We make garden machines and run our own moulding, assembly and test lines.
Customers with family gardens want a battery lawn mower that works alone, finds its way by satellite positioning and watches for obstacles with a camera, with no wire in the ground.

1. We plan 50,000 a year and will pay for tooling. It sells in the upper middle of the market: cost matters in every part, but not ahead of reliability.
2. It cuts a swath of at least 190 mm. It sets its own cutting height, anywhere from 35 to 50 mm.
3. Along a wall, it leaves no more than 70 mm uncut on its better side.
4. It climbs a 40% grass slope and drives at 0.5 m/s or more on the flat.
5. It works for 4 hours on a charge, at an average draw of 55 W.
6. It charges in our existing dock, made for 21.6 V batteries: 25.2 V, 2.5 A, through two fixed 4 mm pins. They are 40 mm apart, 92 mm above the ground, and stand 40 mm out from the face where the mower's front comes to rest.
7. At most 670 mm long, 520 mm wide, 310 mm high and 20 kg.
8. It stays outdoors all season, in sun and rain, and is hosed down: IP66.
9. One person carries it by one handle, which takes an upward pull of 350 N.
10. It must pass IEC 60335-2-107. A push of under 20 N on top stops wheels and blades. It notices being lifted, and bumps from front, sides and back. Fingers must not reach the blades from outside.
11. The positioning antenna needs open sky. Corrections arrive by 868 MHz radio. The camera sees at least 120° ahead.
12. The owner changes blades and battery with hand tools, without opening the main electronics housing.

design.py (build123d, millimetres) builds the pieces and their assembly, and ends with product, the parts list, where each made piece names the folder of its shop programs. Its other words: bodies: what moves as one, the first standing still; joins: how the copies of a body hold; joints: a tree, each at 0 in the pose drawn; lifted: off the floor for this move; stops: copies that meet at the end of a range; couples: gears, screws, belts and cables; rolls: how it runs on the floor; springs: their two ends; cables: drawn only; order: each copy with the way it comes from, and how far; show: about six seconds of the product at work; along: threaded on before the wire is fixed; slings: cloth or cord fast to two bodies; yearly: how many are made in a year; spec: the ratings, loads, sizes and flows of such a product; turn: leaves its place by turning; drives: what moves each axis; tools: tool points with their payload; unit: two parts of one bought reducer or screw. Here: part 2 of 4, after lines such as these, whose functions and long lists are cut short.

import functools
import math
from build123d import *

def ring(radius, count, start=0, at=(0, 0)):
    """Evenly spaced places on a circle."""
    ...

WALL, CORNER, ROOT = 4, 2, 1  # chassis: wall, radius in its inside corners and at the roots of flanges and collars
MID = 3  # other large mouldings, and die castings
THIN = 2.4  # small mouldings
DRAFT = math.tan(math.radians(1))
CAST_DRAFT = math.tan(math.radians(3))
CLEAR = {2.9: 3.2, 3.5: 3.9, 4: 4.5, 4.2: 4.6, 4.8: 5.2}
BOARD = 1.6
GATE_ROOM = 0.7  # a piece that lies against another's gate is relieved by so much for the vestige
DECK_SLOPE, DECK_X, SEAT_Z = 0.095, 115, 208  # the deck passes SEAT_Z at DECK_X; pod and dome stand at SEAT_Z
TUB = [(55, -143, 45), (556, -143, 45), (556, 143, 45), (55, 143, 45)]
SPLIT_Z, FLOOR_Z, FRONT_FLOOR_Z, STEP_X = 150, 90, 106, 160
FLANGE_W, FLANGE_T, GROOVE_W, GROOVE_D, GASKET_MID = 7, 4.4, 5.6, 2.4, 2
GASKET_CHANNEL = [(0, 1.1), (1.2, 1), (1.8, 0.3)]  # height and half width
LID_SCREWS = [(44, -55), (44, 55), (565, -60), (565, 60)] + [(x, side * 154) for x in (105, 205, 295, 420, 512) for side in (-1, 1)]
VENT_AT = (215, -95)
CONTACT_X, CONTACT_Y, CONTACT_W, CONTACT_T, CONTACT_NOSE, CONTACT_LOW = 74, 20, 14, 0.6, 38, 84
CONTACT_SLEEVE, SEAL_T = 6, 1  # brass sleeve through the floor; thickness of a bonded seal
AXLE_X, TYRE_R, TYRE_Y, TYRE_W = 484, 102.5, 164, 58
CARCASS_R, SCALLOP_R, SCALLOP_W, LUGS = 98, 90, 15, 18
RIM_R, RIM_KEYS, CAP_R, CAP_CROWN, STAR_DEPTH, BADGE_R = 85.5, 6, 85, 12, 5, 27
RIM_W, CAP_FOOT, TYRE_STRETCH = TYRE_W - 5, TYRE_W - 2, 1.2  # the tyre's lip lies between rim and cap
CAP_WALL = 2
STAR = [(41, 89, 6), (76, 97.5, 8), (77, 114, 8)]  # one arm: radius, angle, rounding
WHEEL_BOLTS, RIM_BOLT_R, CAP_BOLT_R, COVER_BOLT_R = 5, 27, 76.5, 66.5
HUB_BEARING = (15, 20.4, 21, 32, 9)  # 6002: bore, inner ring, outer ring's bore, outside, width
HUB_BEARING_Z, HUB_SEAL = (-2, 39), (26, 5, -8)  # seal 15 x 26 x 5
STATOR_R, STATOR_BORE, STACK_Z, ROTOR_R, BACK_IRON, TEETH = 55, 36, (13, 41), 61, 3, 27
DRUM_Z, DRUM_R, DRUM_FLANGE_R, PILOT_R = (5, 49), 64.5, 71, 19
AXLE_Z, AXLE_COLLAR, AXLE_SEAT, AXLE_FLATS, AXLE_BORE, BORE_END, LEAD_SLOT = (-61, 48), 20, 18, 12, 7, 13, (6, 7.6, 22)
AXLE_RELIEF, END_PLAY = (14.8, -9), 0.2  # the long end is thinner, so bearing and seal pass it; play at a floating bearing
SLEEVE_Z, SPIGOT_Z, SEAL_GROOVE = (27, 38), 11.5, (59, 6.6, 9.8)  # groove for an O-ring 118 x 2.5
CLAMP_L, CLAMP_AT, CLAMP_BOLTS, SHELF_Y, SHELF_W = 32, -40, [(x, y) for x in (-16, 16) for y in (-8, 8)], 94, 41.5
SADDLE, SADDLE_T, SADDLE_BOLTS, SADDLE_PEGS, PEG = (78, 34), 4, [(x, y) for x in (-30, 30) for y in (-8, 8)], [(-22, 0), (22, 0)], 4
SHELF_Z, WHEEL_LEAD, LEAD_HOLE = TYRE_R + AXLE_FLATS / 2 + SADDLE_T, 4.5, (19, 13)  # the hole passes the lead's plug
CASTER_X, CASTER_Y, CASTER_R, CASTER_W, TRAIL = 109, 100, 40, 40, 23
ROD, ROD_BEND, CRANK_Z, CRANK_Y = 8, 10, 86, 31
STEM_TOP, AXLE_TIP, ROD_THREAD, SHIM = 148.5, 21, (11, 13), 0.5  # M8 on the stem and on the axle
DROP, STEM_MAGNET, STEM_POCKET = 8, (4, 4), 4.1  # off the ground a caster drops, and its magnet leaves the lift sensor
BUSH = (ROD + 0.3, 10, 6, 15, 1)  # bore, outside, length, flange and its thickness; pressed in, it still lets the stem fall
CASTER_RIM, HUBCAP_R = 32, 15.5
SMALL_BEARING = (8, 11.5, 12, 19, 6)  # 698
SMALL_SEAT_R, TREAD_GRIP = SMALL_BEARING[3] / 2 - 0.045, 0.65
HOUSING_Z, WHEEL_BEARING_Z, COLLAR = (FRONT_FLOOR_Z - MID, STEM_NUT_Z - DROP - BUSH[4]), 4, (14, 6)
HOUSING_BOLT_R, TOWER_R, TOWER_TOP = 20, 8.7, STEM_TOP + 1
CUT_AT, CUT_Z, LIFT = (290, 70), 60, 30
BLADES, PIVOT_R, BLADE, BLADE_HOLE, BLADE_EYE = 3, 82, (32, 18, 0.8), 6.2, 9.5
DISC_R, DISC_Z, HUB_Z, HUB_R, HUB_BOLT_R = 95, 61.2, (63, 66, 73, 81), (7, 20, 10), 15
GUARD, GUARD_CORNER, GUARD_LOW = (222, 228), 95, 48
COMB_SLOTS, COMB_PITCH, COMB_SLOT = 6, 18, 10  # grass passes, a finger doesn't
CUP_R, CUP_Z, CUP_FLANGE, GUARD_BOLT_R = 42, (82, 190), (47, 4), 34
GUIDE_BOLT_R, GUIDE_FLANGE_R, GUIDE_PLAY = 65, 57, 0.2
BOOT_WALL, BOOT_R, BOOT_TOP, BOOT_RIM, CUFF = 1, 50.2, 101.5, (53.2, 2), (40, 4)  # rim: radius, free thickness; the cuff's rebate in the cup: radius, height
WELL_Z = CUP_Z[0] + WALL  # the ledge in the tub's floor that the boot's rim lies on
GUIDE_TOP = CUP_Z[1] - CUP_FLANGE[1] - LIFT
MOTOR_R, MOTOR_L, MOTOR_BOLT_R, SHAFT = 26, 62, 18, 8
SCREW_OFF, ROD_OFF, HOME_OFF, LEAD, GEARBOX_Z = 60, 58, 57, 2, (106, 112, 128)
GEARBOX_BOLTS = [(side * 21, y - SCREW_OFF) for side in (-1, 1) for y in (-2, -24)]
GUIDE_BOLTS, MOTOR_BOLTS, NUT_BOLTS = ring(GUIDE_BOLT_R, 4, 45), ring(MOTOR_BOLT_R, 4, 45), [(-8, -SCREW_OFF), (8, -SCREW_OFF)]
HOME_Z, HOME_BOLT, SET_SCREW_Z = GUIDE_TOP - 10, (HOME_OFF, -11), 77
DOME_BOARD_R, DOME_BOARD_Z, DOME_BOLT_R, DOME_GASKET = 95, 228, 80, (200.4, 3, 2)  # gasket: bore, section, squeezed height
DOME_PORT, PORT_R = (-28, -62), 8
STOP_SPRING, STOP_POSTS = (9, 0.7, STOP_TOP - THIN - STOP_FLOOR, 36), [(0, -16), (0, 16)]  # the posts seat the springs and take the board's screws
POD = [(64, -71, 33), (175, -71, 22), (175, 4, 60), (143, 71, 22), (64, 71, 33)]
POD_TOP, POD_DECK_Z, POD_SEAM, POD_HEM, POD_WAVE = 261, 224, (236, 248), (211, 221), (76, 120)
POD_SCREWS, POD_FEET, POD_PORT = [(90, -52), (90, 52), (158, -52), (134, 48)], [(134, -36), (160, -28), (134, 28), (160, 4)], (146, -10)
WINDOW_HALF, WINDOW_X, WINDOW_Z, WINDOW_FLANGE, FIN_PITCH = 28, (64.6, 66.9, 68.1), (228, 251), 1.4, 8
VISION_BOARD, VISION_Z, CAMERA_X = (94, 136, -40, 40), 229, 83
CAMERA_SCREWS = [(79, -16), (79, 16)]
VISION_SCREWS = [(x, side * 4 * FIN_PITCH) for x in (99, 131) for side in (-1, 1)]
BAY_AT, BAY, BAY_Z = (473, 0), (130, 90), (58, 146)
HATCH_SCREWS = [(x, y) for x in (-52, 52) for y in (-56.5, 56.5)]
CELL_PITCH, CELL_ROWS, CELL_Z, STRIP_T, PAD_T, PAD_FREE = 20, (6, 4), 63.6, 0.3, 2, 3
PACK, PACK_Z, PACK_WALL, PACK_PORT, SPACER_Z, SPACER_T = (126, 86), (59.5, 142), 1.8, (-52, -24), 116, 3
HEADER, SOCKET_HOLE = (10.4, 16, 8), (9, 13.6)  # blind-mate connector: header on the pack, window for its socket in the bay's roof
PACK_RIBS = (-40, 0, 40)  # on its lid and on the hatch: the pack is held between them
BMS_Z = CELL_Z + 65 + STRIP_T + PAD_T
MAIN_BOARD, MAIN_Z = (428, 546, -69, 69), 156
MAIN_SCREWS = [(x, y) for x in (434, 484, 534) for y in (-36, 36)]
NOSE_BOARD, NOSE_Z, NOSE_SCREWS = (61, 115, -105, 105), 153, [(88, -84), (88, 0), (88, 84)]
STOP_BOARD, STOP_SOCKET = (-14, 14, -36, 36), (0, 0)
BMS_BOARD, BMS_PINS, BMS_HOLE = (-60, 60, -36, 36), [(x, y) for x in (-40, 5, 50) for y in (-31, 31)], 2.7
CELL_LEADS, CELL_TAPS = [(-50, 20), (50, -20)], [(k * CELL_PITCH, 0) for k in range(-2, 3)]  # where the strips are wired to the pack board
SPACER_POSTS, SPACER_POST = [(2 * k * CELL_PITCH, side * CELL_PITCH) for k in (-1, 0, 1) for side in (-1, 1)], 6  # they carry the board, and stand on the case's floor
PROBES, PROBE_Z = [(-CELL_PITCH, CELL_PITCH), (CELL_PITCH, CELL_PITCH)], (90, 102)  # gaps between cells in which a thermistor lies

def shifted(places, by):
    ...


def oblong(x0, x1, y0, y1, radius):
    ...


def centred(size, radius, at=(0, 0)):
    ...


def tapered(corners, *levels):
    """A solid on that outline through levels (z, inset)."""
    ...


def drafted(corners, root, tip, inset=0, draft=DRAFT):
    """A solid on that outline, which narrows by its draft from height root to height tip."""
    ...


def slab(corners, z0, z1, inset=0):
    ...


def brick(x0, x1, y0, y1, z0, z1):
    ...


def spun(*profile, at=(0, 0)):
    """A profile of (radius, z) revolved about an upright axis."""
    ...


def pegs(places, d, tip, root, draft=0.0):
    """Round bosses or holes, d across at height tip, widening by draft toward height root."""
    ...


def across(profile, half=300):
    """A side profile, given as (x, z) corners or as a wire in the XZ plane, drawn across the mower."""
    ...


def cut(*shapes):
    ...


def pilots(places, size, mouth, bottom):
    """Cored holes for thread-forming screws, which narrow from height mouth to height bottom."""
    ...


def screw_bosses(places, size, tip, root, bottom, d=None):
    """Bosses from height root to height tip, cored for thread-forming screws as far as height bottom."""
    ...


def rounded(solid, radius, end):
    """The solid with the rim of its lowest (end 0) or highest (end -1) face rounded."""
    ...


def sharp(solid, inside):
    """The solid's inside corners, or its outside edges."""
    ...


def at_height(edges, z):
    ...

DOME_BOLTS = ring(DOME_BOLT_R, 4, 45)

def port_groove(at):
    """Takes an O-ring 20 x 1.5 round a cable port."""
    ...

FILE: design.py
def make_heat_spreader():
    """Finned foot of the pod, which cools the vision board."""
    plate, inset = POD_DECK_Z - MID, THIN + 0.6
    with BuildPart() as part:
        with BuildSketch(Plane.YZ):
            with Locations(*[(k * FIN_PITCH, (SEAT_Z + plate) / 2) for k in range(-8, 9)]):
                Trapezoid(3, plate - SEAT_Z, 87.5, rotation=180)
        extrude(amount=200)
        add(drafted(POD, plate, SEAT_Z, inset + 0.2, CAST_DRAFT), mode=Mode.INTERSECT)
        for places, radius in ((POD_SCREWS, 7), (POD_FEET, 6.5), ([POD_PORT], 15.5)):
            for x, y in places:  # whole fins give way
                y0, y1 = ((math.floor((y + side * (radius + 1)) / FIN_PITCH) + 0.5) * FIN_PITCH for side in (-1, 1))
                cut(drafted(oblong(x - radius - 0.7, x + radius + 0.7, y0, y1, 1.5), SEAT_Z - 1, plate, 0, CAST_DRAFT))
        add(slab(POD, plate, POD_DECK_Z, inset))
        add(pegs(POD_FEET, 7.4, SEAT_Z, plate, CAST_DRAFT) + pegs([POD_PORT], 25.5, SEAT_Z, plate, CAST_DRAFT))
        add(pegs(VISION_SCREWS, 6.4, VISION_Z, POD_DECK_Z, CAST_DRAFT) + pegs(CAMERA_SCREWS + VISION_SCREWS, 6.4, plate - 7, plate, CAST_DRAFT))
        cut(pilots(POD_FEET, 3.5, SEAT_Z, SEAT_Z + 11), pilots(VISION_SCREWS, 3.5, VISION_Z, VISION_Z - 9), pilots(CAMERA_SCREWS, 3.5, POD_DECK_Z, POD_DECK_Z - 8), pegs(POD_SCREWS, CLEAR[3.5], plate, POD_DECK_Z))
        cut(pegs([POD_PORT], 2 * PORT_R, SEAT_Z, POD_DECK_Z, CAST_DRAFT), port_groove(POD_PORT))
    return part.part


def make_pod_grommet():
    """Split, so it closes round the lead."""
    bore, grip = 1.65, lambda z: PORT_R + 0.25 + CAST_DRAFT * (z - SEAT_Z)
    with BuildPart() as part:
        add(spun((bore, SEAT_Z), (PORT_R - 0.5, SEAT_Z), (grip(SEAT_Z + 2), SEAT_Z + 2), (grip(POD_DECK_Z), POD_DECK_Z), (10, POD_DECK_Z), (10, POD_DECK_Z + 1.5), (bore, POD_DECK_Z + 1.5)))
    return part.part


# ---- Drive wheel, about its axle; z points outward

def rim_radius(z):
    return RIM_R + 0.6 * DRAFT * (TYRE_W - z)


def rim_keys(grow=0, root=RIM_R - 1):
    key = drafted(oblong(root, RIM_R + 3, -2, 2, 1), 0, TYRE_W / 2 + grow, -grow)
    return [key.rotate(Axis.Z, 360 * k / RIM_KEYS) for k in range(RIM_KEYS)]


def make_tyre():
    """The bore is drawn as moulded: it is stretched over the rim. Behind its edge, the cap's seat widens to clear that piece's gate."""
    middle = TYRE_W / 2
    lug = [(SCALLOP_R - 2, -7, 0.5), (TYRE_R, -3.1, 2), (TYRE_R, 3.1, 2), (SCALLOP_R - 2, 7, 0.5)]
    with BuildPart() as part:
        for z0, z1, start in ((middle, TYRE_W, 0), (0, middle, 180 / LUGS)):
            with PolarLocations(0, LUGS, start):
                add(slab(lug, z0, z1))
        add(spun((RIM_R, 0), (SCALLOP_R + 4, 0), (TYRE_R + 1, 5), (TYRE_R + 1, TYRE_W - 5), (SCALLOP_R + 4, TYRE_W), (RIM_R, TYRE_W)), mode=Mode.INTERSECT)
        add(spun((rim_radius(0) - TYRE_STRETCH, 0), (SCALLOP_R, 0), (CARCASS_R, SCALLOP_W), (CARCASS_R, TYRE_W - SCALLOP_W), (SCALLOP_R, TYRE_W), (CAP_R + 0.2, TYRE_W), (CAP_R + 0.2 + GATE_ROOM, CAP_FOOT),
                 (RIM_R - MID - 0.2, CAP_FOOT), (RIM_R - MID - 0.1, RIM_W), (rim_radius(RIM_W) - TYRE_STRETCH, RIM_W)))
        cut(rim_keys(0.1, RIM_R - 4))
    return part.part


def star_outline():
    return [(*ring(radius, 1, angle + 360 * k / WHEEL_BOLTS)[0], rounding) for k in range(WHEEL_BOLTS) for radius, angle, rounding in STAR]


def cap_ball(depth, edge=CAP_R + 10, low=30):
    """The cap's crown, depth under its face, out to radius edge and down to height low."""
    radius = (CAP_R ** 2 + (CAP_CROWN - 1) ** 2) / (2 * (CAP_CROWN - 1))
    centre = TYRE_W + CAP_CROWN - radius
    arc = Edge.make_tangent_arc((0, 0, centre + radius - depth), (1, 0, 0), (edge - 0.1, 0, centre + math.sqrt((radius - depth) ** 2 - edge ** 2)))
    return Solid.revolve(Face(Wire([arc, *Wire.make_polygon([arc @ 1, (edge, 0, low), (0, 0, low), arc @ 0], close=False).edges()])), 360, Axis.Z)


CAP_BOLTS = ring(CAP_BOLT_R, WHEEL_BOLTS, 66)
RIM_WEB_Z = DRUM_Z[1] + MID


def cap_face(depth):
    """The cap's outside, or with depth its room: crown, sunk star and raised centre."""
    top = TYRE_W + CAP_CROWN - depth
    badge = spun((0, top - 10), (BADGE_R + 3 - depth / 2, top - 10), (BADGE_R - 2.5 - depth / 2, top), (0, top)).rotate(Axis.Z, 40)
    star = tapered(star_outline(), (TYRE_W - 4.5 - depth, 7.5 - 0.4 * depth), (TYRE_W + 13.5 - depth, -10.5 - 0.4 * depth)) - cap_ball(STAR_DEPTH + depth)
    return cap_ball(depth, CAP_R - depth, CAP_FOOT - depth).rotate(Axis.Z, 60) - star + badge


def make_wheel_cap():
    with BuildPart() as part:
        add(cap_face(0))
        cut(cap_face(CAP_WALL))
        fillet([edge for edge in sharp(part.part, True) if Vector((edge @ 0.5).X, (edge @ 0.5).Y).length < CAP_R - 2 * CAP_WALL], CAP_WALL / 2)  # round star and centre
        add([peg & cap_ball(1).rotate(Axis.Z, 30) for peg in pegs(CAP_BOLTS, 6.2, RIM_WEB_Z, TYRE_W + 8, DRAFT)])
        cut(pilots(CAP_BOLTS, 2.9, RIM_WEB_Z, TYRE_W + 1.2))
    return part.part


# ---- Caster; the arm about its stem, the wheel about its axle

def arm_corners():
    return [Vector(0, 0, STEM_TOP), Vector(0, 0, CRANK_Z), Vector(0, -CRANK_Y, CRANK_Z), Vector(-TRAIL, -CRANK_Y, CASTER_R), Vector(-TRAIL, AXLE_TIP, CASTER_R)]


def make_caster_arm():
    with BuildPart() as part:
        with BuildLine() as path:
            FilletPolyline(*arm_corners(), radius=ROD_BEND)
        with BuildSketch(Plane.XY.offset(STEM_TOP)):
            Circle(ROD / 2)
        sweep(path=path.wire())
        chamfer([part.faces().sort_by(axis)[-1].edge() for axis in (Axis.Z, Axis.Y)], 0.5)
        floor = STEM_TOP - STEM_MAGNET[1]
        cut(spun((0, STEM_TOP), (STEM_POCKET / 2, STEM_TOP), (STEM_POCKET / 2, floor), (0, floor - 0.3 * STEM_POCKET)))
    return part.part


def make_caster_tread():
    """Drawn as moulded: it is stretched over the two halves."""
    half, bore = CASTER_W / 2, CASTER_RIM - TREAD_GRIP
    with BuildPart() as part:
        with BuildSketch(Plane.XZ):
            with BuildLine():
                Polyline((CASTER_RIM + 1, -half), (bore, -half), (bore - 0.8, 0), (bore, half), (CASTER_RIM + 1, half))
                Spline((CASTER_RIM + 1, half), (CASTER_R - 2.2, half - 6), (CASTER_R, 0), (CASTER_R - 2.2, 6 - half), (CASTER_RIM + 1, -half), tangents=((1, -0.3), (-1, -0.3)))
            make_face()
        revolve(axis=Axis.Z)
    return part.part


def make_caster_half():
    half, seat = CASTER_W / 2, SMALL_SEAT_R
    face, floor = WHEEL_BEARING_Z + SMALL_BEARING[4], WHEEL_BEARING_Z - END_PLAY / 2
    with BuildPart() as part:
        add(spun((CASTER_RIM - 0.8, 0), (CASTER_RIM, half), (HUBCAP_R, half), (HUBCAP_R, half - 2), (HUBCAP_R - 1.2, half - 2), (HUBCAP_R - 1.4, face), (seat + 0.4, face), (seat, face - 0.4), (seat, floor),
                 (seat - 1.3, floor), (seat - 1.2, 0), (seat + 1.8, 0), (seat + 2.4, face - THIN), (HUBCAP_R + 1.2, face - THIN), (HUBCAP_R + 2.2, half - THIN), (CASTER_RIM - 3.2, half - THIN), (CASTER_RIM - 3, 0)))
    return part.part


def make_hub_cap():
    """Soft plug, drawn as moulded: its skirt is 0.7 wider than the hub."""
    half, bore, skirt = CASTER_W / 2, COLLAR[0] / 2 + 1.1, HUBCAP_R - 0.85
    with BuildPart() as part:
        add(spun((bore, half - 2), (skirt - 2.2, half - 2), (skirt - 2, half - 6.5), (skirt - 0.7, half - 6.5), (skirt - 0.1, half - 5.5), (skirt, half - 2), (HUBCAP_R - 0.1, half - 2), (HUBCAP_R - 0.15, half - 0.4),
                 (HUBCAP_R - 0.5, half), (bore, half)))
    return part.part


def guard_outline():
    return centred(GUARD, GUARD_CORNER)


GUARD_BOLTS = ring(GUARD_BOLT_R, 4)


def guard_openings():
    """The slots of the combs at front and back."""
    top, half = CUP_Z[0] - MID - 6, COMB_SLOT / 2
    slot = Plane.YZ * Solid.extrude(Face(Wire.make_polygon([(-half - 0.4, 40, -150), (half + 0.4, 40, -150), (half - 1, top, -150), (1 - half, top, -150)])), (0, 0, 300))
    return [slot.translate((0, (k - (COMB_SLOTS - 1) / 2) * COMB_PITCH, 0)) for k in range(COMB_SLOTS)]


def make_guard():
    """Its roof meets the tub's well at the highest cut."""
    top, bore = CUP_Z[0], CUFF[0] + 2.3
    with BuildPart() as part:
        add(drafted(guard_outline(), GUARD_LOW, top, 0, 1.5 * DRAFT))
        fillet(part.edges().group_by(Axis.Z)[-1], 4)
        cut(rounded(drafted(guard_outline(), GUARD_LOW, top - MID, MID, 1.5 * DRAFT), MID / 2, -1), guard_openings())
        add(spun((bore, top), (bore + 2.2, top), (bore + 2.1, top + 3), (bore + 0.6, top + 3), (bore + 0.05, top + 2.3)))  # squeezes the boot's cuff on the cup
        with PolarLocations(0, 8, 22.5):
            add(drafted(oblong(60, 102, -1.1, 1.1, 0.6), top, top + 5))
        cut(pegs([(0, 0)], 50, top - MID, top), pegs(GUARD_BOLTS, CLEAR[4], top - MID, top))
    return part.part


# ---- Hub motor and rim

RIM_BOLTS, COVER_BOLTS = ring(RIM_BOLT_R, WHEEL_BOLTS, 30), ring(COVER_BOLT_R, WHEEL_BOLTS, 30)
SEAT_R, JOURNAL_R, SPIGOT_R, HUB_BORE = HUB_BEARING[3] / 2 - 0.01, (HUB_BEARING[0] + 0.005) / 2, ROTOR_R - 0.03, AXLE_SEAT - 0.05  # bearing seats N7 and k5
DRUM_THREAD, RIM_THREAD, TAP_RUN = 8.2, 6.2, 1.4  # blind, so no water follows a screw; TAP_RUN is the drilled hole under a thread


def make_rim():
    top, bore = RIM_W, RIM_R - MID
    with BuildPart() as part:
        add(spun((rim_radius(0), 0), (rim_radius(top), top), (bore + 0.1, top), (bore, RIM_WEB_Z), (PILOT_R + 0.1, RIM_WEB_Z), (PILOT_R + 0.1, DRUM_Z[1]), (bore, DRUM_Z[1]), (bore + 0.6, 0)))
        fillet(at_height(sharp(part.part, True), DRUM_Z[1]), MID / 2)
        fillet(at_height(sharp(part.part, True), RIM_WEB_Z), 0.8)
        add(rim_keys())
        with PolarLocations(0, 2 * WHEEL_BOLTS, 12):
            add(drafted(oblong(DRUM_FLANGE_R + 1.5, bore + 1.5, -1.2, 1.2, 0.9), DRUM_Z[1], 15, 0, 0.6 * DRAFT))
        cut(pegs(RIM_BOLTS, CLEAR[4], DRUM_Z[1], RIM_WEB_Z), pegs(CAP_BOLTS, CLEAR[2.9], DRUM_Z[1], RIM_WEB_Z))
    return part.part


def drum_blank(stock=0):
    """The drum without its screw holes; with stock, as it is cast."""
    (low, high), seat = DRUM_Z, HUB_BEARING_Z[1]
    floor, foot = high - MID, seat + HUB_BEARING[4] + END_PLAY
    bore = [(ROTOR_R - 0.5, low - stock)] if stock else [(ROTOR_R - 1.5, STACK_Z[1]), (ROTOR_R, STACK_Z[1]), (ROTOR_R, low + 0.8), (ROTOR_R + 0.4, low)]
    pocket = [(SEAT_R - 1, foot - stock), (SEAT_R - stock, seat)] if stock else [(SEAT_R, foot), (SEAT_R, seat + 0.5), (SEAT_R + 0.5, seat)]
    with BuildPart() as part:
        add(spun((DRUM_FLANGE_R, low - stock), (DRUM_FLANGE_R - 0.1, low + MID), (DRUM_R + 0.6, low + MID), (DRUM_R - 0.3, high), (PILOT_R, high), (PILOT_R - 0.1, high + MID), (0, high + MID), (0, high),
                 (SEAT_R - 3.1, high), (SEAT_R - 3, foot - stock), *pocket, (SEAT_R + 4, seat), (SEAT_R + 4.4, floor), (ROTOR_R - 1.7, floor), *([(ROTOR_R - 1.5, STACK_Z[1])] if stock else []), *bore))
        add(pegs(COVER_BOLTS, 7.6, low + 13, low + MID, CAST_DRAFT) + pegs(RIM_BOLTS, 8, seat, floor, CAST_DRAFT))
    return part.part


def blind_m4(places, mouth, thread):
    return pegs(places, 4, mouth, mouth + thread) + pegs(places, 3.3, mouth, mouth + thread + math.copysign(TAP_RUN, thread))


def make_drum():
    with BuildPart() as part:
        add(drum_blank())
        cut(blind_m4(COVER_BOLTS, DRUM_Z[0], DRUM_THREAD), blind_m4(RIM_BOLTS, DRUM_Z[1], -RIM_THREAD))
    return part.part


def make_drum_cover(stock=0):
    """With stock, as it is cast."""
    face, seat, (groove, g0, g1) = DRUM_Z[0], HUB_BEARING_Z[0], SEAL_GROOVE
    top, seal_r, spigot = seat + HUB_BEARING[4], HUB_SEAL[0] / 2, SPIGOT_R
    if stock:
        bore = [(SEAT_R - stock, top), (SEAT_R - 1, seat + stock), (seal_r - stock, seat + stock), (seal_r - 1, HUB_SEAL[2])]
        outside = [(DRUM_FLANGE_R, face + stock), (spigot + 0.8, face + stock), (spigot + stock, SPIGOT_Z)]
    else:
        bore = [(SEAT_R + 0.5, top), (SEAT_R, top - 0.5), (SEAT_R, seat), (seal_r, seat), (seal_r, HUB_SEAL[2])]
        outside = [(DRUM_FLANGE_R, face), (spigot, face), (spigot, g0), (groove, g0), (groove, g1), (spigot, g1), (spigot, SPIGOT_Z - 0.5), (spigot - 0.5, SPIGOT_Z)]
    with BuildPart() as part:
        add(spun(*bore, (SEAT_R + 2.6, HUB_SEAL[2]), (SEAT_R + 3, face - MID), (DRUM_FLANGE_R - 0.1, face - MID), *outside, (groove - 2.2, SPIGOT_Z), (groove - 2.6, face), (SEAT_R + 4.1, face), (SEAT_R + 4, top)))
        cut(pegs(COVER_BOLTS, CLEAR[4], 0, face + 1))
    return part.part


def make_stator_hub(stock=0):
    """With stock, as it is cast. The bore is pressed on the axle."""
    (low, high), (s0, s1), bore = STACK_Z, SLEEVE_Z, HUB_BORE / 2
    hole = [(bore - 1, s1), (bore - stock, s0 - stock), (bore + 4, s0 - stock)] if stock else [(bore, s1), (bore, s0 + 0.5), (bore + 0.5, s0), (bore + 4.03, s0)]
    seat = [(STATOR_BORE + stock, low), (STATOR_BORE + 1.1, high - stock), (STATOR_BORE + 2, high - stock)] if stock else [(STATOR_BORE - 0.5, low), (STATOR_BORE - 0.03, low + 0.5), (STATOR_BORE - 0.03, high), (STATOR_BORE + 2, high)]
    with BuildPart() as part:
        add(spun(*hole, (bore + 4.4, s1 - MID), (STATOR_BORE - 3.4, s1 - MID), (STATOR_BORE - 2.7, low), *seat, (STATOR_BORE + 1.9, high + 4), (STATOR_BORE - 3, high + 4), (STATOR_BORE - 3.4, s1)))
    return part.part


def axle_profile():
    """(radius, z) from the inner end to the outer: two bearing seats, the collar and the stator hub's seat."""
    r, (z0, z1), shoulder = JOURNAL_R, AXLE_Z, HUB_BEARING_Z[0] + HUB_BEARING[4]
    thin, collar, seat = AXLE_RELIEF[0] / 2, AXLE_COLLAR / 2, AXLE_SEAT / 2
    return [(thin - 0.7, z0), (thin, z0 + 0.7), (thin, AXLE_RELIEF[1] - 0.5), (r, AXLE_RELIEF[1]), (r, shoulder), (collar, shoulder), (collar, SLEEVE_Z[0]), (seat, SLEEVE_Z[0]), (seat, HUB_BEARING_Z[1] - 0.4),
            (seat - 0.4, HUB_BEARING_Z[1]), (r, HUB_BEARING_Z[1]), (r, z1 - 0.5), (r - 0.5, z1)]


TOP_FLAT, LOW_FLAT = (AXLE_Z[0] - 1, CLAMP_AT + CLAMP_L / 2 + 3), (CLAMP_AT - CLAMP_L / 2 + 0.2, CLAMP_AT + CLAMP_L / 2 - 0.2)


def make_axle():
    width, s0, s1 = LEAD_SLOT
    with BuildPart() as part:
        add(spun(*axle_profile(), (0, AXLE_Z[1]), (0, BORE_END + 2.1), (AXLE_BORE / 2, BORE_END), (AXLE_BORE / 2, AXLE_Z[0])))
        cut(brick(-9, 9, AXLE_FLATS / 2, 9, *TOP_FLAT), brick(-9, 9, -9, -AXLE_FLATS / 2, *LOW_FLAT))
        with BuildSketch(Plane.XZ):
            with Locations((0, (s0 + s1) / 2)):
                SlotOverall(s1 - s0, width, rotation=90)
        extrude(amount=-AXLE_COLLAR, mode=Mode.SUBTRACT)
    return part.part


def make_slot_liner():
    """Keeps the lead off the slot's edges."""
    width, s0, s1 = LEAD_SLOT
    with BuildPart() as part:
        with BuildSketch(Plane.XZ.offset(-AXLE_BORE / 2)):
            with Locations((0, (s0 + s1) / 2)):
                SlotOverall(s1 - s0 + 0.3, width + 0.3, rotation=90)
                SlotOverall(s1 - s0 - 1.4, width - 1.4, rotation=90, mode=Mode.SUBTRACT)
        extrude(amount=(AXLE_BORE - AXLE_COLLAR) / 2)
    return part.part


CLAMP_TOP = AXLE_FLATS / 2 - 0.1


def make_axle_clamp():
    """Squeezes the axle's flats against the saddle; z = 0 is the axle's centre line."""
    half, low = HUB_BEARING[0] / 2 + 0.1, -AXLE_FLATS / 2
    with BuildPart() as part:
        with BuildSketch(Plane.XZ):
            side = [(half + 0.5, CLAMP_TOP), (22, CLAMP_TOP), (21.8, CLAMP_TOP - 4), (half + 3.5, CLAMP_TOP - 4), (half + 2.9, low - 4), (0, low - 4), (0, low), (half - 0.2, low)]
            Polygon(*side, align=None)
            mirror(about=Plane.YZ)
        extrude(amount=CLAMP_L, both=True)
        add(drafted(centred((43.8, CLAMP_L), 3), CLAMP_TOP, low - 4, 0, 1.5 * DRAFT), mode=Mode.INTERSECT)
        cut(pegs(CLAMP_BOLTS, CLEAR[4], CLAMP_TOP - 4, CLAMP_TOP, CAST_DRAFT))
    return part.part


def make_saddle():
    """Steel seat for the axle's upper flat, at z = 0; it spreads the motor's torque over four screws in the tub."""
    with BuildPart() as part:
        add(slab(centred(SADDLE, 4), 0, SADDLE_T))
        cut(pegs(CLAMP_BOLTS, 4, 0, SADDLE_T), pegs(SADDLE_BOLTS, CLEAR[4.8], 0, SADDLE_T), pegs(SADDLE_PEGS, PEG + 0.2, 0, SADDLE_T))
    return part.part


def make_stator():
    """Frameless stator: teeth, coils, and a board with three Hall sensors and the lead's terminal."""
    low, high = STACK_Z
    with BuildPart() as part:
        with PolarLocations(0, TEETH):
            add([brick(STATOR_BORE + 2, STATOR_R - 2, -2, 2, low, high), brick(STATOR_BORE + 5, STATOR_R - 3, -4.2, 4.2, low - 3, high + 3), brick(STATOR_R - 2.5, STATOR_R - 0.3, -5.2, 5.2, low, high)])
        add(spun((STATOR_BORE, low), (STATOR_BORE + 4, low), (STATOR_BORE + 4, high), (STATOR_BORE, high)))
        add([brick(-22, 22, 23, 48, low - 4.4, low - 2.8), brick(-7, 7, 24, 30, low - 3, low + 8)] + [brick(x - 2, x + 2, 43, 47, low - 5.6, low - 4) for x in (-16, 0, 16)])
    return part.part


def sleeve(bore, outside, height, low=0):
    with BuildPart() as part:
        add(spun((bore / 2, low), (outside / 2, low), (outside / 2, low + height), (bore / 2, low + height)))
    return part.part


def make_magnet_ring():
    low, high = STACK_Z
    with BuildPart() as part:
        add(spun((ROTOR_R - BACK_IRON, low), (ROTOR_R - 0.03, low), (ROTOR_R - 0.03, high), (ROTOR_R - BACK_IRON, high)))
        with PolarLocations(0, 30):
            add(brick(STATOR_R + 0.5, ROTOR_R - BACK_IRON + 0.25, -5, 5, low, high))
    return part.part


def make_shaft_seal():
    """Drawn free: its rubber case is 0.3 over its bore."""
    outside, height, low = HUB_SEAL[0] + 0.3, *HUB_SEAL[1:]
    bore = HUB_BEARING[0] / 2
    with BuildPart() as part:
        add(spun((outside / 2, low), (outside / 2, low + height), (outside / 2 - 1.5, low + height), (outside / 2 - 1.5, low + 1.5), (bore + 1.5, low + 1.5), (bore + 1, low + 4), (bore - 0.15, low + 3.4), (bore + 0.4, low)))
    return part.part


def o_ring(bore, cord):
    with BuildPart() as part:
        Torus((bore + cord) / 2, cord / 2)
    return part.part


# ---- Caster bearings

HOUSING_BOLTS = ring(HOUSING_BOLT_R, 3, 60)


def make_caster_housing():
    """Holds two plain bushes, in which the stem turns and slides."""
    seat, depth, (low, top), flange = BUSH[1] / 2 - 0.035, BUSH[2] - BUSH[4], HOUSING_Z, HOUSING_BOLT_R + 6
    with BuildPart() as part:
        add(spun((seat + 0.4, low), (flange, low), (flange - 0.1, FRONT_FLOOR_Z), (TOWER_R - 0.2, FRONT_FLOOR_Z), (TOWER_R - 0.6, top), (seat + 0.4, top), (seat, top - 0.4), (seat, top - depth),
                 (seat - 0.3, (low + top) / 2), (seat, low + depth), (seat, low + 0.4)))
        cut(pegs(HOUSING_BOLTS, CLEAR[4.2], low, FRONT_FLOOR_Z))
    return part.part


def make_bush():
    """Its flange lies on z = 0."""
    bore, outside, length, flange, thick = BUSH
    with BuildPart() as part:
        add(spun((bore / 2, thick), (flange / 2, thick), (flange / 2, 0), (outside / 2, 0), (outside / 2, thick - length + 0.4), (outside / 2 - 0.3, thick - length), (bore / 2, thick - length)))
    return part.part


def collar_profile():
    """The nose, at z = 0, bears on an inner ring or on a bush's flange."""
    (outside, length), nose = COLLAR, SMALL_BEARING[1] / 2 - 0.25
    return [(nose, 0), (nose, 1), (outside / 2, 1), (outside / 2, length)]


COLLAR_BORE = ROD + 0.03


def make_collar():
    with BuildPart() as part:
        add(spun((COLLAR_BORE / 2 + 0.3, 0), *collar_profile(), (COLLAR_BORE / 2, COLLAR[1]), (COLLAR_BORE / 2, 0.3)))
    return part.part


# ---- Cutting unit, about the disc's axis

CUP_FLOOR, CUP_LIP = CUP_Z[0] + 3.5, CUP_Z[1] - CUP_FLANGE[1]
HOME_MAGNET, MAGNET_HOLE, ROD_HOLE, GUARD_THREAD = (HOME_OFF, 0), 6.1, 6.2, 8.4


def cup_blank(stock=0):
    """The motor cup without its drilled holes; with stock, as it is cast."""
    low, high = CUP_Z
    rebate, shoulder = CUFF[0], low + CUFF[1]
    if stock:
        wall = [(rebate + stock, low), (rebate + stock + 0.2, shoulder - stock), (CUP_R + stock, shoulder - stock), (CUP_R + stock + 1.4, CUP_LIP)]
    else:
        wall = [(rebate - 0.5, low), (rebate, low + 0.5), (rebate, shoulder), (CUP_R - 0.5, shoulder), (CUP_R, shoulder + 1), (CUP_R, CUP_LIP)]
    with BuildPart() as part:
        add(spun((11.1, low), *wall, (CUP_FLANGE[0], CUP_LIP), (CUP_FLANGE[0] - 0.1, high), (CUP_R - 2.6, high), (CUP_R - 4.5, CUP_FLOOR), (11.1, CUP_FLOOR)))
        add([drafted(corners, CUP_LIP, high, 0, CAST_DRAFT) for corners in (oblong(-13, 13, -SCREW_OFF - 11, -CUP_R + 1, 6), oblong(-ROD_OFF - 8, -CUP_R + 1, -8, 8, 5), oblong(CUP_R - 1, HOME_OFF + 7, -7, 7, 4))])
        add(pegs(GUARD_BOLTS, 8.4, low + 13, CUP_FLOOR, CAST_DRAFT))
        cut(spun((21.7, CUP_FLOOR), (23.9, CUP_FLOOR), (23.8, CUP_FLOOR - 1.15), (21.8, CUP_FLOOR - 1.15)))  # for an O-ring 44 x 1.5 under the motor
        cut(pegs(MOTOR_BOLTS, CLEAR[4], low, CUP_FLOOR), pegs([(0, -SCREW_OFF)], 9.4, CUP_LIP, high, CAST_DRAFT))
    return part.part


def make_motor_cup():
    with BuildPart() as part:
        add(cup_blank())
        cut(blind_m4(GUARD_BOLTS, CUP_Z[0], GUARD_THREAD), pegs(NUT_BOLTS, 3.4, CUP_LIP, CUP_Z[1]), pegs([(-ROD_OFF, 0)], ROD_HOLE, CUP_LIP, CUP_Z[1]), pegs([HOME_MAGNET], MAGNET_HOLE, CUP_LIP, CUP_Z[1]))
    return part.part


GUIDE_Z = FLOOR_Z + WALL
ROD_SEAT = (5.95, GUIDE_TOP - 19, GUIDE_TOP - 2)  # bore, floor, mouth
GUIDE_LOW, CHAMBER_TOP = WELL_Z + 0.8 * BOOT_RIM[1], BOOT_TOP + 0.5  # the guide's foot squeezes the boot's rim by a fifth

def make_guide(stock=0):
    """Drum in which the cup slides, over a chamber for the boot's fold; with stock, as it is moulded."""
    low, bore, foot, roof = GUIDE_Z, CUP_R + GUIDE_PLAY, BOOT_RIM[0], CHAMBER_TOP + MID
    inside = [(bore - stock - 0.55, GUIDE_TOP), (bore - stock, CHAMBER_TOP)] if stock else [(bore + 0.8, GUIDE_TOP), (bore, GUIDE_TOP - 0.8), (bore, CHAMBER_TOP)]
    with BuildPart() as part:
        add(spun((BOOT_R + 0.25, GUIDE_LOW), (foot - 0.1, GUIDE_LOW), (foot, low), (GUIDE_FLANGE_R, low), (GUIDE_FLANGE_R - 0.1, low + 4), (foot, low + 4), (foot - 0.15, roof), (bore + 3.3, roof), (bore + 2.8, GUIDE_TOP),
                 *inside, (BOOT_R, CHAMBER_TOP)))
        with PolarLocations(0, 4, 45):
            add(drafted(oblong(foot + 0.5, GUIDE_BOLT_R + 5.5, -6, 6, 4.5), low, low + 4.5))
        add([drafted(oblong(-ROD_OFF - 8, -foot - 0.5, -8, 8, 5), low, low + 4), drafted(oblong(foot - 0.5, HOME_OFF + 6, -17, -4, 4), low, low + 4)])
        add(pegs([(-ROD_OFF, 0)], 11, ROD_SEAT[2], low + 4, 0.6 * DRAFT))
        webs = (((3 - ROD_OFF, -CUP_R - 1), 0, ROD_SEAT[2] - 1), ((CUP_R + 0.3, HOME_OFF - 1.6), HOME_BOLT[1], HOME_Z - 1))
        add([drafted(oblong(*xs, y - 1.6, y + 1.6, 0.6), roof - 1, top, 0, 0.6 * DRAFT) for xs, y, top in webs])
        add(drafted(oblong(BOOT_R, HOME_OFF - 1.6, HOME_BOLT[1] - 1.65, HOME_BOLT[1] + 1.65, 0.6), low + 3, roof - 1, 0, 0.6 * DRAFT))
        cut(pegs([(-ROD_OFF, 0)], ROD_SEAT[0] - 2 * stock, *ROD_SEAT[1:], DRAFT if stock else 0), pegs(GUIDE_BOLTS, CLEAR[3.5], low, low + 5))
        screw_bosses([HOME_BOLT], 2.9, HOME_Z, low + 4, HOME_Z - 10, 6.6)
        cut(pegs([(-ROD_OFF, 0)], 5.4, ROD_SEAT[1] - MID, low, DRAFT), pegs([HOME_BOLT], 3, HOME_Z - 10 - MID, low, DRAFT))  # both posts are cored from below
    return part.part


def make_boot():
    """Rolling boot from the tub's well to the cup's foot: the fold unrolls as the cutter goes down, and nothing slides in a seal. Cuff and rim are drawn free."""
    inner, outer, (rim, thick), t = CUP_R + 0.1, BOOT_R - 0.1, BOOT_RIM, BOOT_WALL
    bore, low, shoulder, middle = CUFF[0] - 0.2, CUP_Z[0] + 0.1, CUP_Z[0] + CUFF[1], (inner + outer) / 2
    spring = BOOT_TOP - (outer - inner) / 2
    with BuildPart() as part:
        with BuildSketch(Plane.XZ):
            with BuildLine():
                Polyline((inner + t, spring), (inner + t, shoulder - 0.8), (inner + 0.6, shoulder - 1), (inner + 0.6, low), (bore, low), (bore, shoulder), (inner, shoulder), (inner, spring))
                ThreePointArc((inner, spring), (middle, BOOT_TOP), (outer, spring))
                Polyline((outer, spring), (outer, WELL_Z + thick), (rim, WELL_Z + thick), (rim, WELL_Z), (outer - t, WELL_Z), (outer - t, spring))
                ThreePointArc((outer - t, spring), (middle, BOOT_TOP - t), (inner + t, spring))
            make_face()
        revolve(axis=Axis.Z)
    return part.part


def make_blade_motor():
    with BuildPart() as part:
        add(spun((SHAFT / 2 + 0.05, CUP_Z[0] + 0.5), (11, CUP_Z[0] + 0.5), (11, CUP_FLOOR), (MOTOR_R, CUP_FLOOR), (MOTOR_R, CUP_FLOOR + MOTOR_L - 2), (MOTOR_R - 2, CUP_FLOOR + MOTOR_L), (0, CUP_FLOOR + MOTOR_L),
                 (0, CUP_FLOOR + 55.1), (SHAFT / 2 + 0.05, CUP_FLOOR + 55.1), (SHAFT / 2 + 0.05, CUP_FLOOR + 48.1), (12.5, CUP_FLOOR + 48.1), (12.5, CUP_FLOOR + 11.9), (SHAFT / 2 + 0.05, CUP_FLOOR + 11.9)))
        cut(pegs(MOTOR_BOLTS, 4, CUP_FLOOR, CUP_FLOOR + 9))
    return part.part


def make_blade_rotor():
    with BuildPart() as part:
        add(spun((0, HUB_Z[0] + 1), (SHAFT / 2 - 0.5, HUB_Z[0] + 1), (SHAFT / 2 - 0.01, HUB_Z[0] + 1.5), (SHAFT / 2 - 0.01, CUP_FLOOR + 12), (12, CUP_FLOOR + 12), (12, CUP_FLOOR + 48), (SHAFT / 2, CUP_FLOOR + 48), (SHAFT / 2, CUP_FLOOR + 55), (0, CUP_FLOOR + 55)))
        cut(brick(SHAFT / 2 - 0.7, SHAFT, -SHAFT, SHAFT, SET_SCREW_Z - 3, SET_SCREW_Z + 3))
    return part.part


HUB_BOLTS, PIVOTS = ring(HUB_BOLT_R, 3, 60), ring(PIVOT_R, BLADES, 105)


def make_disc_hub():
    (z0, z1, z2, z3), (pilot, flange, neck) = HUB_Z, HUB_R
    with BuildPart() as part:
        add(spun((SHAFT / 2, z0), (pilot - 0.5, z0), (pilot, z0 + 0.5), (pilot, z1), (flange, z1), (flange, z2), (neck, z2), (neck, z3 - 0.5), (neck - 0.5, z3), (SHAFT / 2, z3)))
        cut(pegs(HUB_BOLTS, 4, z1, z2), Solid.make_cylinder(2, neck + 1, Plane((0, 0, SET_SCREW_Z), z_dir=(1, 0, 0))))
    return part.part


def make_disc():
    low, centre, bore = DISC_Z, HUB_Z[1] - MID, HUB_R[0] + 0.1
    with BuildPart() as part:
        add(spun((bore, centre), (30, centre), (48, low), (DISC_R, low), (DISC_R - 0.15, low + 7), (DISC_R - 2.4, low + 7), (DISC_R - 2.55, low + MID), (48, low + MID), (30, HUB_Z[1]), (bore, HUB_Z[1])))
        with PolarLocations(0, 6, 15):
            add(drafted(oblong(36, DISC_R - 1, -1, 1, 0.7), low + 2, low + 6.5))
        add(pegs(PIVOTS, 10, low + 9.5, low + MID, DRAFT))
        cut(pegs(PIVOTS, 5, low, low + 7.4), pegs(HUB_BOLTS, CLEAR[4], centre, HUB_Z[1]))
    return part.part


BEVEL, LAND = 20, 0.1


def make_blade():
    """Swings about the origin; both long edges are ground."""
    length, width, thick = BLADE
    run = (thick - LAND) / math.tan(math.radians(BEVEL))
    with BuildPart() as part:
        with BuildSketch(Plane.YZ.offset(-BLADE_EYE)):
            Polygon((-width / 2, 0), (width / 2, 0), (width / 2, LAND), (width / 2 - run, thick), (run - width / 2, thick), (-width / 2, LAND), align=None)
        extrude(amount=length)
        add(slab(oblong(-BLADE_EYE, length - BLADE_EYE, -width / 2, width / 2, 0.8), 0, thick), mode=Mode.INTERSECT)
        cut(pegs([(0, 0)], BLADE_HOLE, 0, thick))
    return part.part


SHOULDER_D, SHOULDER_L, BLADE_HEAD, BLADE_THREAD = 6, DISC_Z - CUT_Z, (10.5, 3), 6
BLADE_NECK, BLADE_SOCKET = (3.1, 1.1), (3, 2)


def make_blade_screw():
    """M4 shoulder screw; z = 0 is the head's bearing face."""
    (head, high), neck = BLADE_HEAD, BLADE_NECK[0]
    start, tip = -SHOULDER_L - BLADE_NECK[1], -SHOULDER_L - BLADE_THREAD
    with BuildPart() as part:
        add(spun((0, high), (head / 2 - 1.5, high), (head / 2, high - 1.4), (head / 2, 0), (SHOULDER_D / 2, 0), (SHOULDER_D / 2, -SHOULDER_L), (neck / 2, -SHOULDER_L), (neck / 2, start), (2, start), (2, tip), (0, tip)))
        with BuildSketch(Plane.XY.offset(high)):
            RegularPolygon(BLADE_SOCKET[0] / 2, 6, major_radius=False)
        extrude(amount=-BLADE_SOCKET[1], mode=Mode.SUBTRACT)
    return part.part


def make_lift_motor():
    low, ears, high = GEARBOX_Z
    with BuildPart() as part:
        add(slab(oblong(-16, 16, -SCREW_OFF - 32, -SCREW_OFF + 14, 3), low, high))
        add(slab(oblong(-25.5, 25.5, -SCREW_OFF - 29, -SCREW_OFF + 3, 3), ears, ears + 3))
        add(Solid.make_cylinder(11, 40, Plane((0, -SCREW_OFF - 32, (low + high) / 2), z_dir=(0, -1, 0))))
        cut(pegs([(0, -SCREW_OFF)], 12.1, low + 3.95, high), pegs([(0, -SCREW_OFF)], 22.2, low + 7.95, low + 13.05), pegs(GEARBOX_BOLTS, CLEAR[3.5], ears, ears + 3))
    return part.part


def make_lead_screw():
    """The geared motor's output shaft, Tr8x2."""
    low, _, high = GEARBOX_Z
    with BuildPart() as part:
        add(pegs([(0, 0)], 12, low + 4, high + 1) + pegs([(0, 0)], 22, low + 8, low + 13) + pegs([(0, 0)], 7.9, high + 1, CUP_Z[1] + 2))
    return part.part


NUT_HOLES, NUT_FLANGE = shifted(NUT_BOLTS, (0, SCREW_OFF)), 4


def make_lead_nut():
    """The cup's ear lies on the flange, at z = 0."""
    with BuildPart() as part:
        add(spun((4, 0), (11, 0), (11, -NUT_FLANGE), (5, -NUT_FLANGE), (5, -14), (4, -14)))
        cut(pegs(NUT_HOLES, 3, -NUT_FLANGE, 0))
    return part.part


def make_home_sensor():
    with BuildPart() as part:
        add(slab(oblong(HOME_OFF - 5, HOME_OFF + 5, HOME_BOLT[1] - 5, 8, 2), HOME_Z, HOME_Z + 6))
        cut(pegs([HOME_BOLT], CLEAR[2.9], HOME_Z, HOME_Z + 6))
    return part.part


# ---- Tub

SADDLES = [(AXLE_X, side * (TYRE_Y + CLAMP_AT)) for side in (-1, 1)]
CLAMP_SCREWS, SADDLE_SCREWS, SHELF_PEGS = ([place for saddle in SADDLES for place in shifted(places, saddle)] for places in (CLAMP_BOLTS, SADDLE_BOLTS, SADDLE_PEGS))
CASTERS = [(CASTER_X, -CASTER_Y), (CASTER_X, CASTER_Y)]
CASTER_SCREWS = [place for caster in CASTERS for place in shifted(HOUSING_BOLTS, caster)]
CONTACTS = [(CONTACT_X, -CONTACT_Y), (CONTACT_X, CONTACT_Y)]
BAY_RIM = BAY_Z[0] + 1.3


def bay_outline():
    return centred(BAY, 13, BAY_AT)


def bay_hollow(depth, low):
    return drafted(bay_outline(), low, BAY_Z[1] - WALL + depth, -depth - 0.6 * DRAFT * (BAY_Z[1] - WALL - low), 0.6 * DRAFT)


def caster_towers(depth):
    return [spun((0, 100), (TOWER_R + depth + 0.1, 100), (TOWER_R + depth - 0.45, TOWER_TOP + depth), (0, TOWER_TOP + depth), at=caster) for caster in CASTERS]


def tub_body(depth):
    """The tub's outside, or with depth its room: raised over casters and axles, with the battery bay and the casters' towers."""
    step = across([(0, 70), (STEP_X + depth + 12, 70), (STEP_X + depth, FRONT_FLOOR_Z + depth), (0, FRONT_FLOOR_Z + depth)])
    shelves = [drafted(oblong(AXLE_X - SHELF_W, AXLE_X + SHELF_W, *sorted((side * SHELF_Y, side * 200)), 6), FLOOR_Z - 1, SHELF_Z + depth, -depth - 0.25) for side in (-1, 1)]
    body = (drafted(TUB, SPLIT_Z, FLOOR_Z + depth, depth) - [step, *shelves]).solid()
    body = body.fillet(CORNER + depth, sharp(body, True))
    edges = sharp(body, False)
    body = body.fillet(CORNER + WALL - depth, edges - at_height(edges, SPLIT_Z))
    return (body - [*caster_towers(depth), rounded(bay_hollow(depth, FLOOR_Z - 1), CORNER + depth, -1)]).solid()


def lead_hole_outline():
    return centred(LEAD_HOLE, 3)


def lead_holes():
    hole = tapered(lead_hole_outline(), (-2, 0.07), (WALL + 2, -0.07), (200, -0.07))
    return [place * hole for place in GROMMETS]


def make_tub():
    inside, low, well = FLOOR_Z + WALL, SPLIT_Z - FLANGE_T, BOOT_RIM[0] + 0.2
    with BuildPart() as part:
        add(tub_body(0))
        add([drafted(TUB, SPLIT_Z, low, -FLANGE_W), drafted(bay_outline(), FLOOR_Z, BAY_RIM, -WALL - 0.6, 0.6 * DRAFT), *pegs([CUT_AT], 2 * (well + WALL), CUP_Z[0], FLOOR_Z, DRAFT)])
        cut(tub_body(WALL), bay_hollow(0, BAY_Z[0]) & brick(0, 700, -300, 300, 0, FLOOR_Z))
        corners = sharp(part.part, True)
        fillet([edge for z in (FLOOR_Z, inside, FRONT_FLOOR_Z + WALL, low) for edge in at_height(corners, z)], ROOT)  # of bay, well, towers and flange
        add(pegs(LID_SCREWS, 12.8, low, SPLIT_Z, DRAFT))
        cut(caster_towers(0))
        add(pegs(CASTERS, 2 * (TOWER_R + WALL) - 2, TOWER_TOP + THIN, SPLIT_Z, 0.1))  # the towers' roofs are thin, for the lift sensors
        cut(slab(TUB, SPLIT_Z - GROOVE_D, SPLIT_Z, -GASKET_MID - GROOVE_W / 2) - slab(TUB, SPLIT_Z - GROOVE_D, SPLIT_Z, GROOVE_W / 2 - GASKET_MID))
        add([drafted(oblong(x - 1.2, x + 1.2, *sorted((y * 0.86, y * 0.94)), 0.6), FLOOR_Z, BAY_RIM + 2, 0, 0.6 * DRAFT) for x, y in shifted(HATCH_SCREWS, BAY_AT)])
        screw_bosses(shifted(HATCH_SCREWS, BAY_AT), 4.2, BAY_Z[0], FLOOR_Z, FLOOR_Z)
        add(pegs(SADDLE_SCREWS, 9.6, SHELF_Z + 15.5, SHELF_Z + WALL, DRAFT) + pegs(CASTER_SCREWS, 8.8, FRONT_FLOOR_Z + 13.5, FRONT_FLOOR_Z + WALL, DRAFT))
        add(pegs(SHELF_PEGS, PEG - 0.1, SHELF_Z - 3, SHELF_Z, DRAFT))
        add(pegs(shifted(GUIDE_BOLTS, CUT_AT), 7.4, CUP_Z[0] + 0.4, FLOOR_Z, DRAFT))
        cut(pilots(SADDLE_SCREWS, 4.8, SHELF_Z, SHELF_Z + 13), pilots(CASTER_SCREWS, 4.2, FRONT_FLOOR_Z, FRONT_FLOOR_Z + 11), pilots(shifted(GUIDE_BOLTS, CUT_AT), 3.5, inside, CUP_Z[0] + 1.9))
        cut(pegs(CLAMP_SCREWS, 6, SHELF_Z + 1, SHELF_Z, CAST_DRAFT))  # room for the clamp screws' tips
        screw_bosses(shifted(GEARBOX_BOLTS, CUT_AT), 3.5, GEARBOX_Z[1], inside, inside - 1.5)
        screw_bosses(MAIN_SCREWS, 2.9, MAIN_Z, BAY_Z[1], BAY_Z[1])
        # floor ribs, and a pair of ridges that keep each charging contact straight
        add([drafted(oblong(x - 1.1, x + 1.1, -140, half, 0.6), inside - 1, inside + 9) for x, half in ((190, 140), (240, 10), (326, 10), (376, 140))])
        add([drafted(oblong(x - 1.1, x + 1.1, *sorted((side * 128, side * 140.5)), 0.6), inside - 1, SPLIT_Z - 34, 0, 0.6 * DRAFT) for x in (215, 351, 410) for side in (-1, 1)])
        add([drafted(oblong(x - 4, x + 4, -121.2, -118.2, 1), inside - 1, SPLIT_Z - 15, 0, 0.6 * DRAFT) for x in (215, 283, 351)])  # fingers keep the looms at the wall
        add([drafted(oblong(62, 82, y + side * (CONTACT_W / 2 + 1.1) - 0.9, y + side * (CONTACT_W / 2 + 1.1) + 0.9, 0.6), FRONT_FLOOR_Z, FRONT_FLOOR_Z - 2) for _, y in CONTACTS for side in (-1, 1)])
        cut(pegs(LID_SCREWS, CLEAR[4.2], low, SPLIT_Z), pegs([VENT_AT], 10, FLOOR_Z, inside), pegs(CONTACTS, CONTACT_SLEEVE + 0.2, FRONT_FLOOR_Z, FRONT_FLOOR_Z + WALL))
        cut(pegs([CUT_AT], 2 * well, WELL_Z, inside, DRAFT), pegs([CUT_AT], 2 * BOOT_R, WELL_Z, CUP_Z[0], 0.2))  # the boot's well
        cut(pegs(CONTACTS, 9.6, FRONT_FLOOR_Z, FRONT_FLOOR_Z + 1.2), pegs([VENT_AT], 13.6, FLOOR_Z, FLOOR_Z + 1.2))  # for O-rings 6 x 1.5 and 10 x 1.5
        cut(drafted(centred(SOCKET_HOLE, 0.8, *shifted([PACK_PORT], BAY_AT)), BAY_Z[1] - WALL, BAY_Z[1]), lead_holes())
    return part.part


def make_gasket():
    """Drawn as moulded: the lid squeezes it by a quarter. The channel under it makes it soft, so the flanges stay shut between their screws."""
    low, high = SPLIT_Z - GROOVE_D, SPLIT_Z + 0.8
    with BuildPart() as part:
        add(tapered(TUB, (low, -GASKET_MID - 2.2), (high - 1, -GASKET_MID - 2.1), (high, -GASKET_MID - 0.8)))
        cut(tapered(TUB, (low, 2.2 - GASKET_MID), (high - 1, 2.1 - GASKET_MID), (high, 0.8 - GASKET_MID)))
        outer, inner = (tapered(TUB, *[(low + z, side * half - GASKET_MID) for z, half in GASKET_CHANNEL]) for side in (-1, 1))
        cut(outer - inner)
    return part.part


HATCH_T, HATCH_SEAL = 2.6, (2, -4.6, -0.3)  # seal of closed-cell foam, squeezed by a third: free thickness, outer and inner edge from the bay's outline


def make_hatch():
    top = BAY_Z[0]
    with BuildPart() as part:
        add(slab(bay_outline(), top - HATCH_T, top, -5.5))
        add([slab(centred((13, 22), 6.4, (x, y * 0.92)), top - HATCH_T, top) for x, y in shifted(HATCH_SCREWS, BAY_AT)])
        add(tapered(bay_outline(), (top, 0), (PACK_Z[0] + 4, 0.1)) - tapered(shifted(pack_outline(), BAY_AT), (top, -0.1), (PACK_Z[0] + 4, -0.25)))  # locates the pack
        add([brick(BAY_AT[0] + x - 1, BAY_AT[0] + x + 1, 1 - BAY[1] / 2, BAY[1] / 2 - 1, top, PACK_Z[0]) for x in PACK_RIBS])
        cut(pegs(shifted(HATCH_SCREWS, BAY_AT), CLEAR[4.2], top - HATCH_T, top))
    return part.part


def make_hatch_gasket():
    with BuildPart() as part:
        add(slab(bay_outline(), 0, HATCH_SEAL[0], HATCH_SEAL[1]))
        cut(slab(bay_outline(), 0, HATCH_SEAL[0], HATCH_SEAL[2]))
    return part.part


CONTACT_TAIL, CONTACT_BEND, CONTACT_HOLE = 8, 1.5, 4.3


def make_contact():
    """Leaf that a pin of the dock presses back; z = 0 is the face against the tub."""
    nose, drop, t, r = CONTACT_NOSE - CONTACT_X, FRONT_FLOOR_Z - CONTACT_LOW, CONTACT_T, CONTACT_BEND
    with BuildPart() as part:
        with BuildSketch(Plane.XZ) as side:
            Polygon((CONTACT_TAIL, 0), (nose, 0), (nose, -drop), (nose + t, -drop), (nose + t, -t), (CONTACT_TAIL, -t), align=None)
            fillet(side.vertices().sort_by_distance((nose, 0))[0], r + t)
            fillet(side.vertices().sort_by_distance((nose + t, -t))[0], r)
        extrude(amount=CONTACT_W / 2, both=True)
        cut(pegs([(0, 0)], CONTACT_HOLE, -t, 0))
    return part.part


def make_ring_terminal():
    with BuildPart() as part:
        add(slab(oblong(-4, 10, -4, 4, 3.9), 0, 0.8))
        add(Solid.make_cylinder(2.2, 8, Plane((8, 0, 2.2), z_dir=(1, 0, 0))))
        cut(pegs([(0, 0)], 4.3, 0, 0.8))
    return part.part


def make_grommet():
    """Split, so it closes round the lead; drawn free, 0.4 over its hole."""
    corners = lead_hole_outline()
    with BuildPart() as part:
        add([tapered(corners, (-1.5, -0.3), (0, -1.3)), slab(corners, 0, WALL, -0.2), tapered(corners, (WALL, -1.3), (WALL + 1.5, -0.3))])
        cut(pegs([(0, 0)], WHEEL_LEAD, -2, WALL + 2))
    return part.part


def make_bay_socket():
    """Floats in the bay's roof, whose underside is at z = 0; two barbed arms hold it."""
    (wide, long), (x, y, _) = SOCKET_HOLE, HEADER
    half = long / 2 - 0.4
    with BuildPart() as part:
        with BuildSketch(Plane.YZ):
            Polygon((half - 1, 0), (half, 0), (half, WALL), (half + 0.8, WALL), (half - 0.2, 8), (half - 1, 8), align=None)
            mirror(about=Plane.YZ)
        extrude(amount=2, both=True)
        add([slab(centred((x - 3.8, y - 4.2), 0.6), -7.8, -1.2), slab(centred((wide + 4, long + 4), 1), -1.2, 0), slab(centred((wide - 0.8, long - 5), 0.6), 0, 8)])
    return part.part


def make_vent():
    with BuildPart() as part:
        add(spun((0, -4), (7, -4), (8, -3), (8, 0), (5, 0), (5, WALL), (5.4, WALL), (4.6, WALL + 2), (3.8, WALL + 2), (3.8, -1), (0, -1)))
    return part.part


# ---- Battery pack, about the bay's centre

CELLS = [((i - (CELL_ROWS[0] - 1) / 2) * CELL_PITCH, (j - (CELL_ROWS[1] - 1) / 2) * CELL_PITCH) for i in range(CELL_ROWS[0]) for j in range(CELL_ROWS[1])]
PACK_LID_Z, PAD_INSET, STRIP_WINDOW, WIRE_HOLE, POST_HOLE, CELL_R = PACK_Z[1] - 3.6, 1.5 * PACK_WALL, 10, 5, SPACER_POST + 1, 9.2


def pack_outline():
    return centred(PACK, 12)


def make_pack_case():
    flare = 0.6 * DRAFT * (PACK_LID_Z - PACK_Z[0])
    with BuildPart() as part:
        add(rounded(tapered(pack_outline(), (PACK_Z[0], 0), (PACK_LID_Z, -flare)), 1.5 * PACK_WALL, 0))
        cut(rounded(tapered(pack_outline(), (PACK_Z[0] + PACK_WALL, PACK_WALL), (PACK_LID_Z, PACK_WALL - flare)), PACK_WALL / 2, 0))
    return part.part


def make_pack_lid():
    low, top = PACK_LID_Z, PACK_LID_Z + PACK_WALL
    with BuildPart() as part:
        add(slab(pack_outline(), low, top, -0.8))
        add(slab(pack_outline(), low - 2, low, 1.1) - slab(pack_outline(), low - 2, low, 2.3))
        add([brick(x - 0.6, x + 0.6, -36, 36, top, PACK_Z[1]) for x in PACK_RIBS])
        add(pegs(BMS_PINS, 4.2, BMS_Z + BOARD, low, DRAFT) + pegs(BMS_PINS, 2.5, BMS_Z + 0.2, BMS_Z + BOARD))
        cut(slab(centred(HEADER, 0.6, PACK_PORT), low, top, -0.5))
    return part.part


def make_cell_spacer():
    with BuildPart() as part:
        add([slab(pack_outline(), 0, SPACER_T, PACK_WALL), *pegs(SPACER_POSTS, SPACER_POST, BMS_Z - SPACER_Z, SPACER_T, DRAFT)])
        cut(pegs(CELLS, 18.6, 0, SPACER_T), pegs(CELL_TAPS + PROBES, WIRE_HOLE, 0, SPACER_T), pegs(SPACER_POSTS, 2.6, BMS_Z - SPACER_Z - 2, 0, DRAFT))
    return part.part


def strip_size(rows):
    return (rows - 1) * CELL_PITCH + 10, (CELL_ROWS[1] - 1) * CELL_PITCH + 10


def strip_windows():
    return [(0, -CELL_PITCH), (0, CELL_PITCH)]


def make_link_strip():
    """Joins two rows of four cells."""
    with BuildPart() as part:
        add(slab(centred(strip_size(2), 2), 0, STRIP_T))
        cut(pegs(strip_windows(), STRIP_WINDOW, 0, STRIP_T))
    return part.part


def make_end_strip():
    with BuildPart() as part:
        add(slab(centred(strip_size(1), 2), 0, STRIP_T))
    return part.part


def make_pack_pad():
    """Soft foam, drawn free: the cells squeeze it by a third."""
    with BuildPart() as part:
        add(slab(pack_outline(), 0, PAD_FREE, PAD_INSET))
        cut(pegs(CELL_LEADS + CELL_TAPS + PROBES, WIRE_HOLE, 0, PAD_FREE), pegs(SPACER_POSTS, POST_HOLE, 0, PAD_FREE))
    return part.part


def make_thermistor():
    """Lies on the side of a cell, about that cell's axis."""
    with BuildPart() as part:
        add(sleeve(2 * CELL_R, 2 * CELL_R + 3, PROBE_Z[1] - PROBE_Z[0], PROBE_Z[0]) & brick(0, CELL_PITCH, -2, 2, *PROBE_Z))
    return part.part


def make_pack_header():
    """Its funnel finds the socket as the pack is pushed into the bay."""
    corners, high = centred(HEADER, 0.6), HEADER[2]
    with BuildPart() as part:
        add(slab(corners, 0, high))
        cut(tapered(corners, (1.5, 1.8), (high - 2, 1.8), (high, 0.5)))
    return part.part


def make_cell():
    with BuildPart() as part:
        add(spun((0, 0), (8.8, 0), (CELL_R, 0.5), (CELL_R, 63.3), (8.8, 63.8), (3.3, 63.8), (3.3, 65), (0, 65)))
    return part.part


# ---- Boards and the units on them

def bare_board(sides, holes, d):
    with BuildPart() as part:
        add(slab(oblong(*sides, 2), 0, BOARD))
        cut(pegs(holes, d, 0, BOARD))
    return part.part


def make_main_board():
    return bare_board(MAIN_BOARD, MAIN_SCREWS, CLEAR[2.9])


def make_nose_board():
    return bare_board(NOSE_BOARD, NOSE_SCREWS, CLEAR[2.9])


def make_stop_board():
    return bare_board(STOP_BOARD, STOP_POSTS, CLEAR[2.9])


def make_vision_board():
    return bare_board(VISION_BOARD, VISION_SCREWS, CLEAR[3.5])


def make_pack_board():
    with BuildPart() as part:
        add(bare_board(BMS_BOARD, BMS_PINS, BMS_HOLE))
        cut(pegs(CELL_LEADS, 2.1, 0, BOARD))
    return part.part


def make_dome_board():
    with BuildPart() as part:
        add(pegs([(0, 0)], 2 * DOME_BOARD_R, 0, BOARD))
        cut(pegs(DOME_BOLTS, CLEAR[3.5], 0, BOARD))
    return part.part
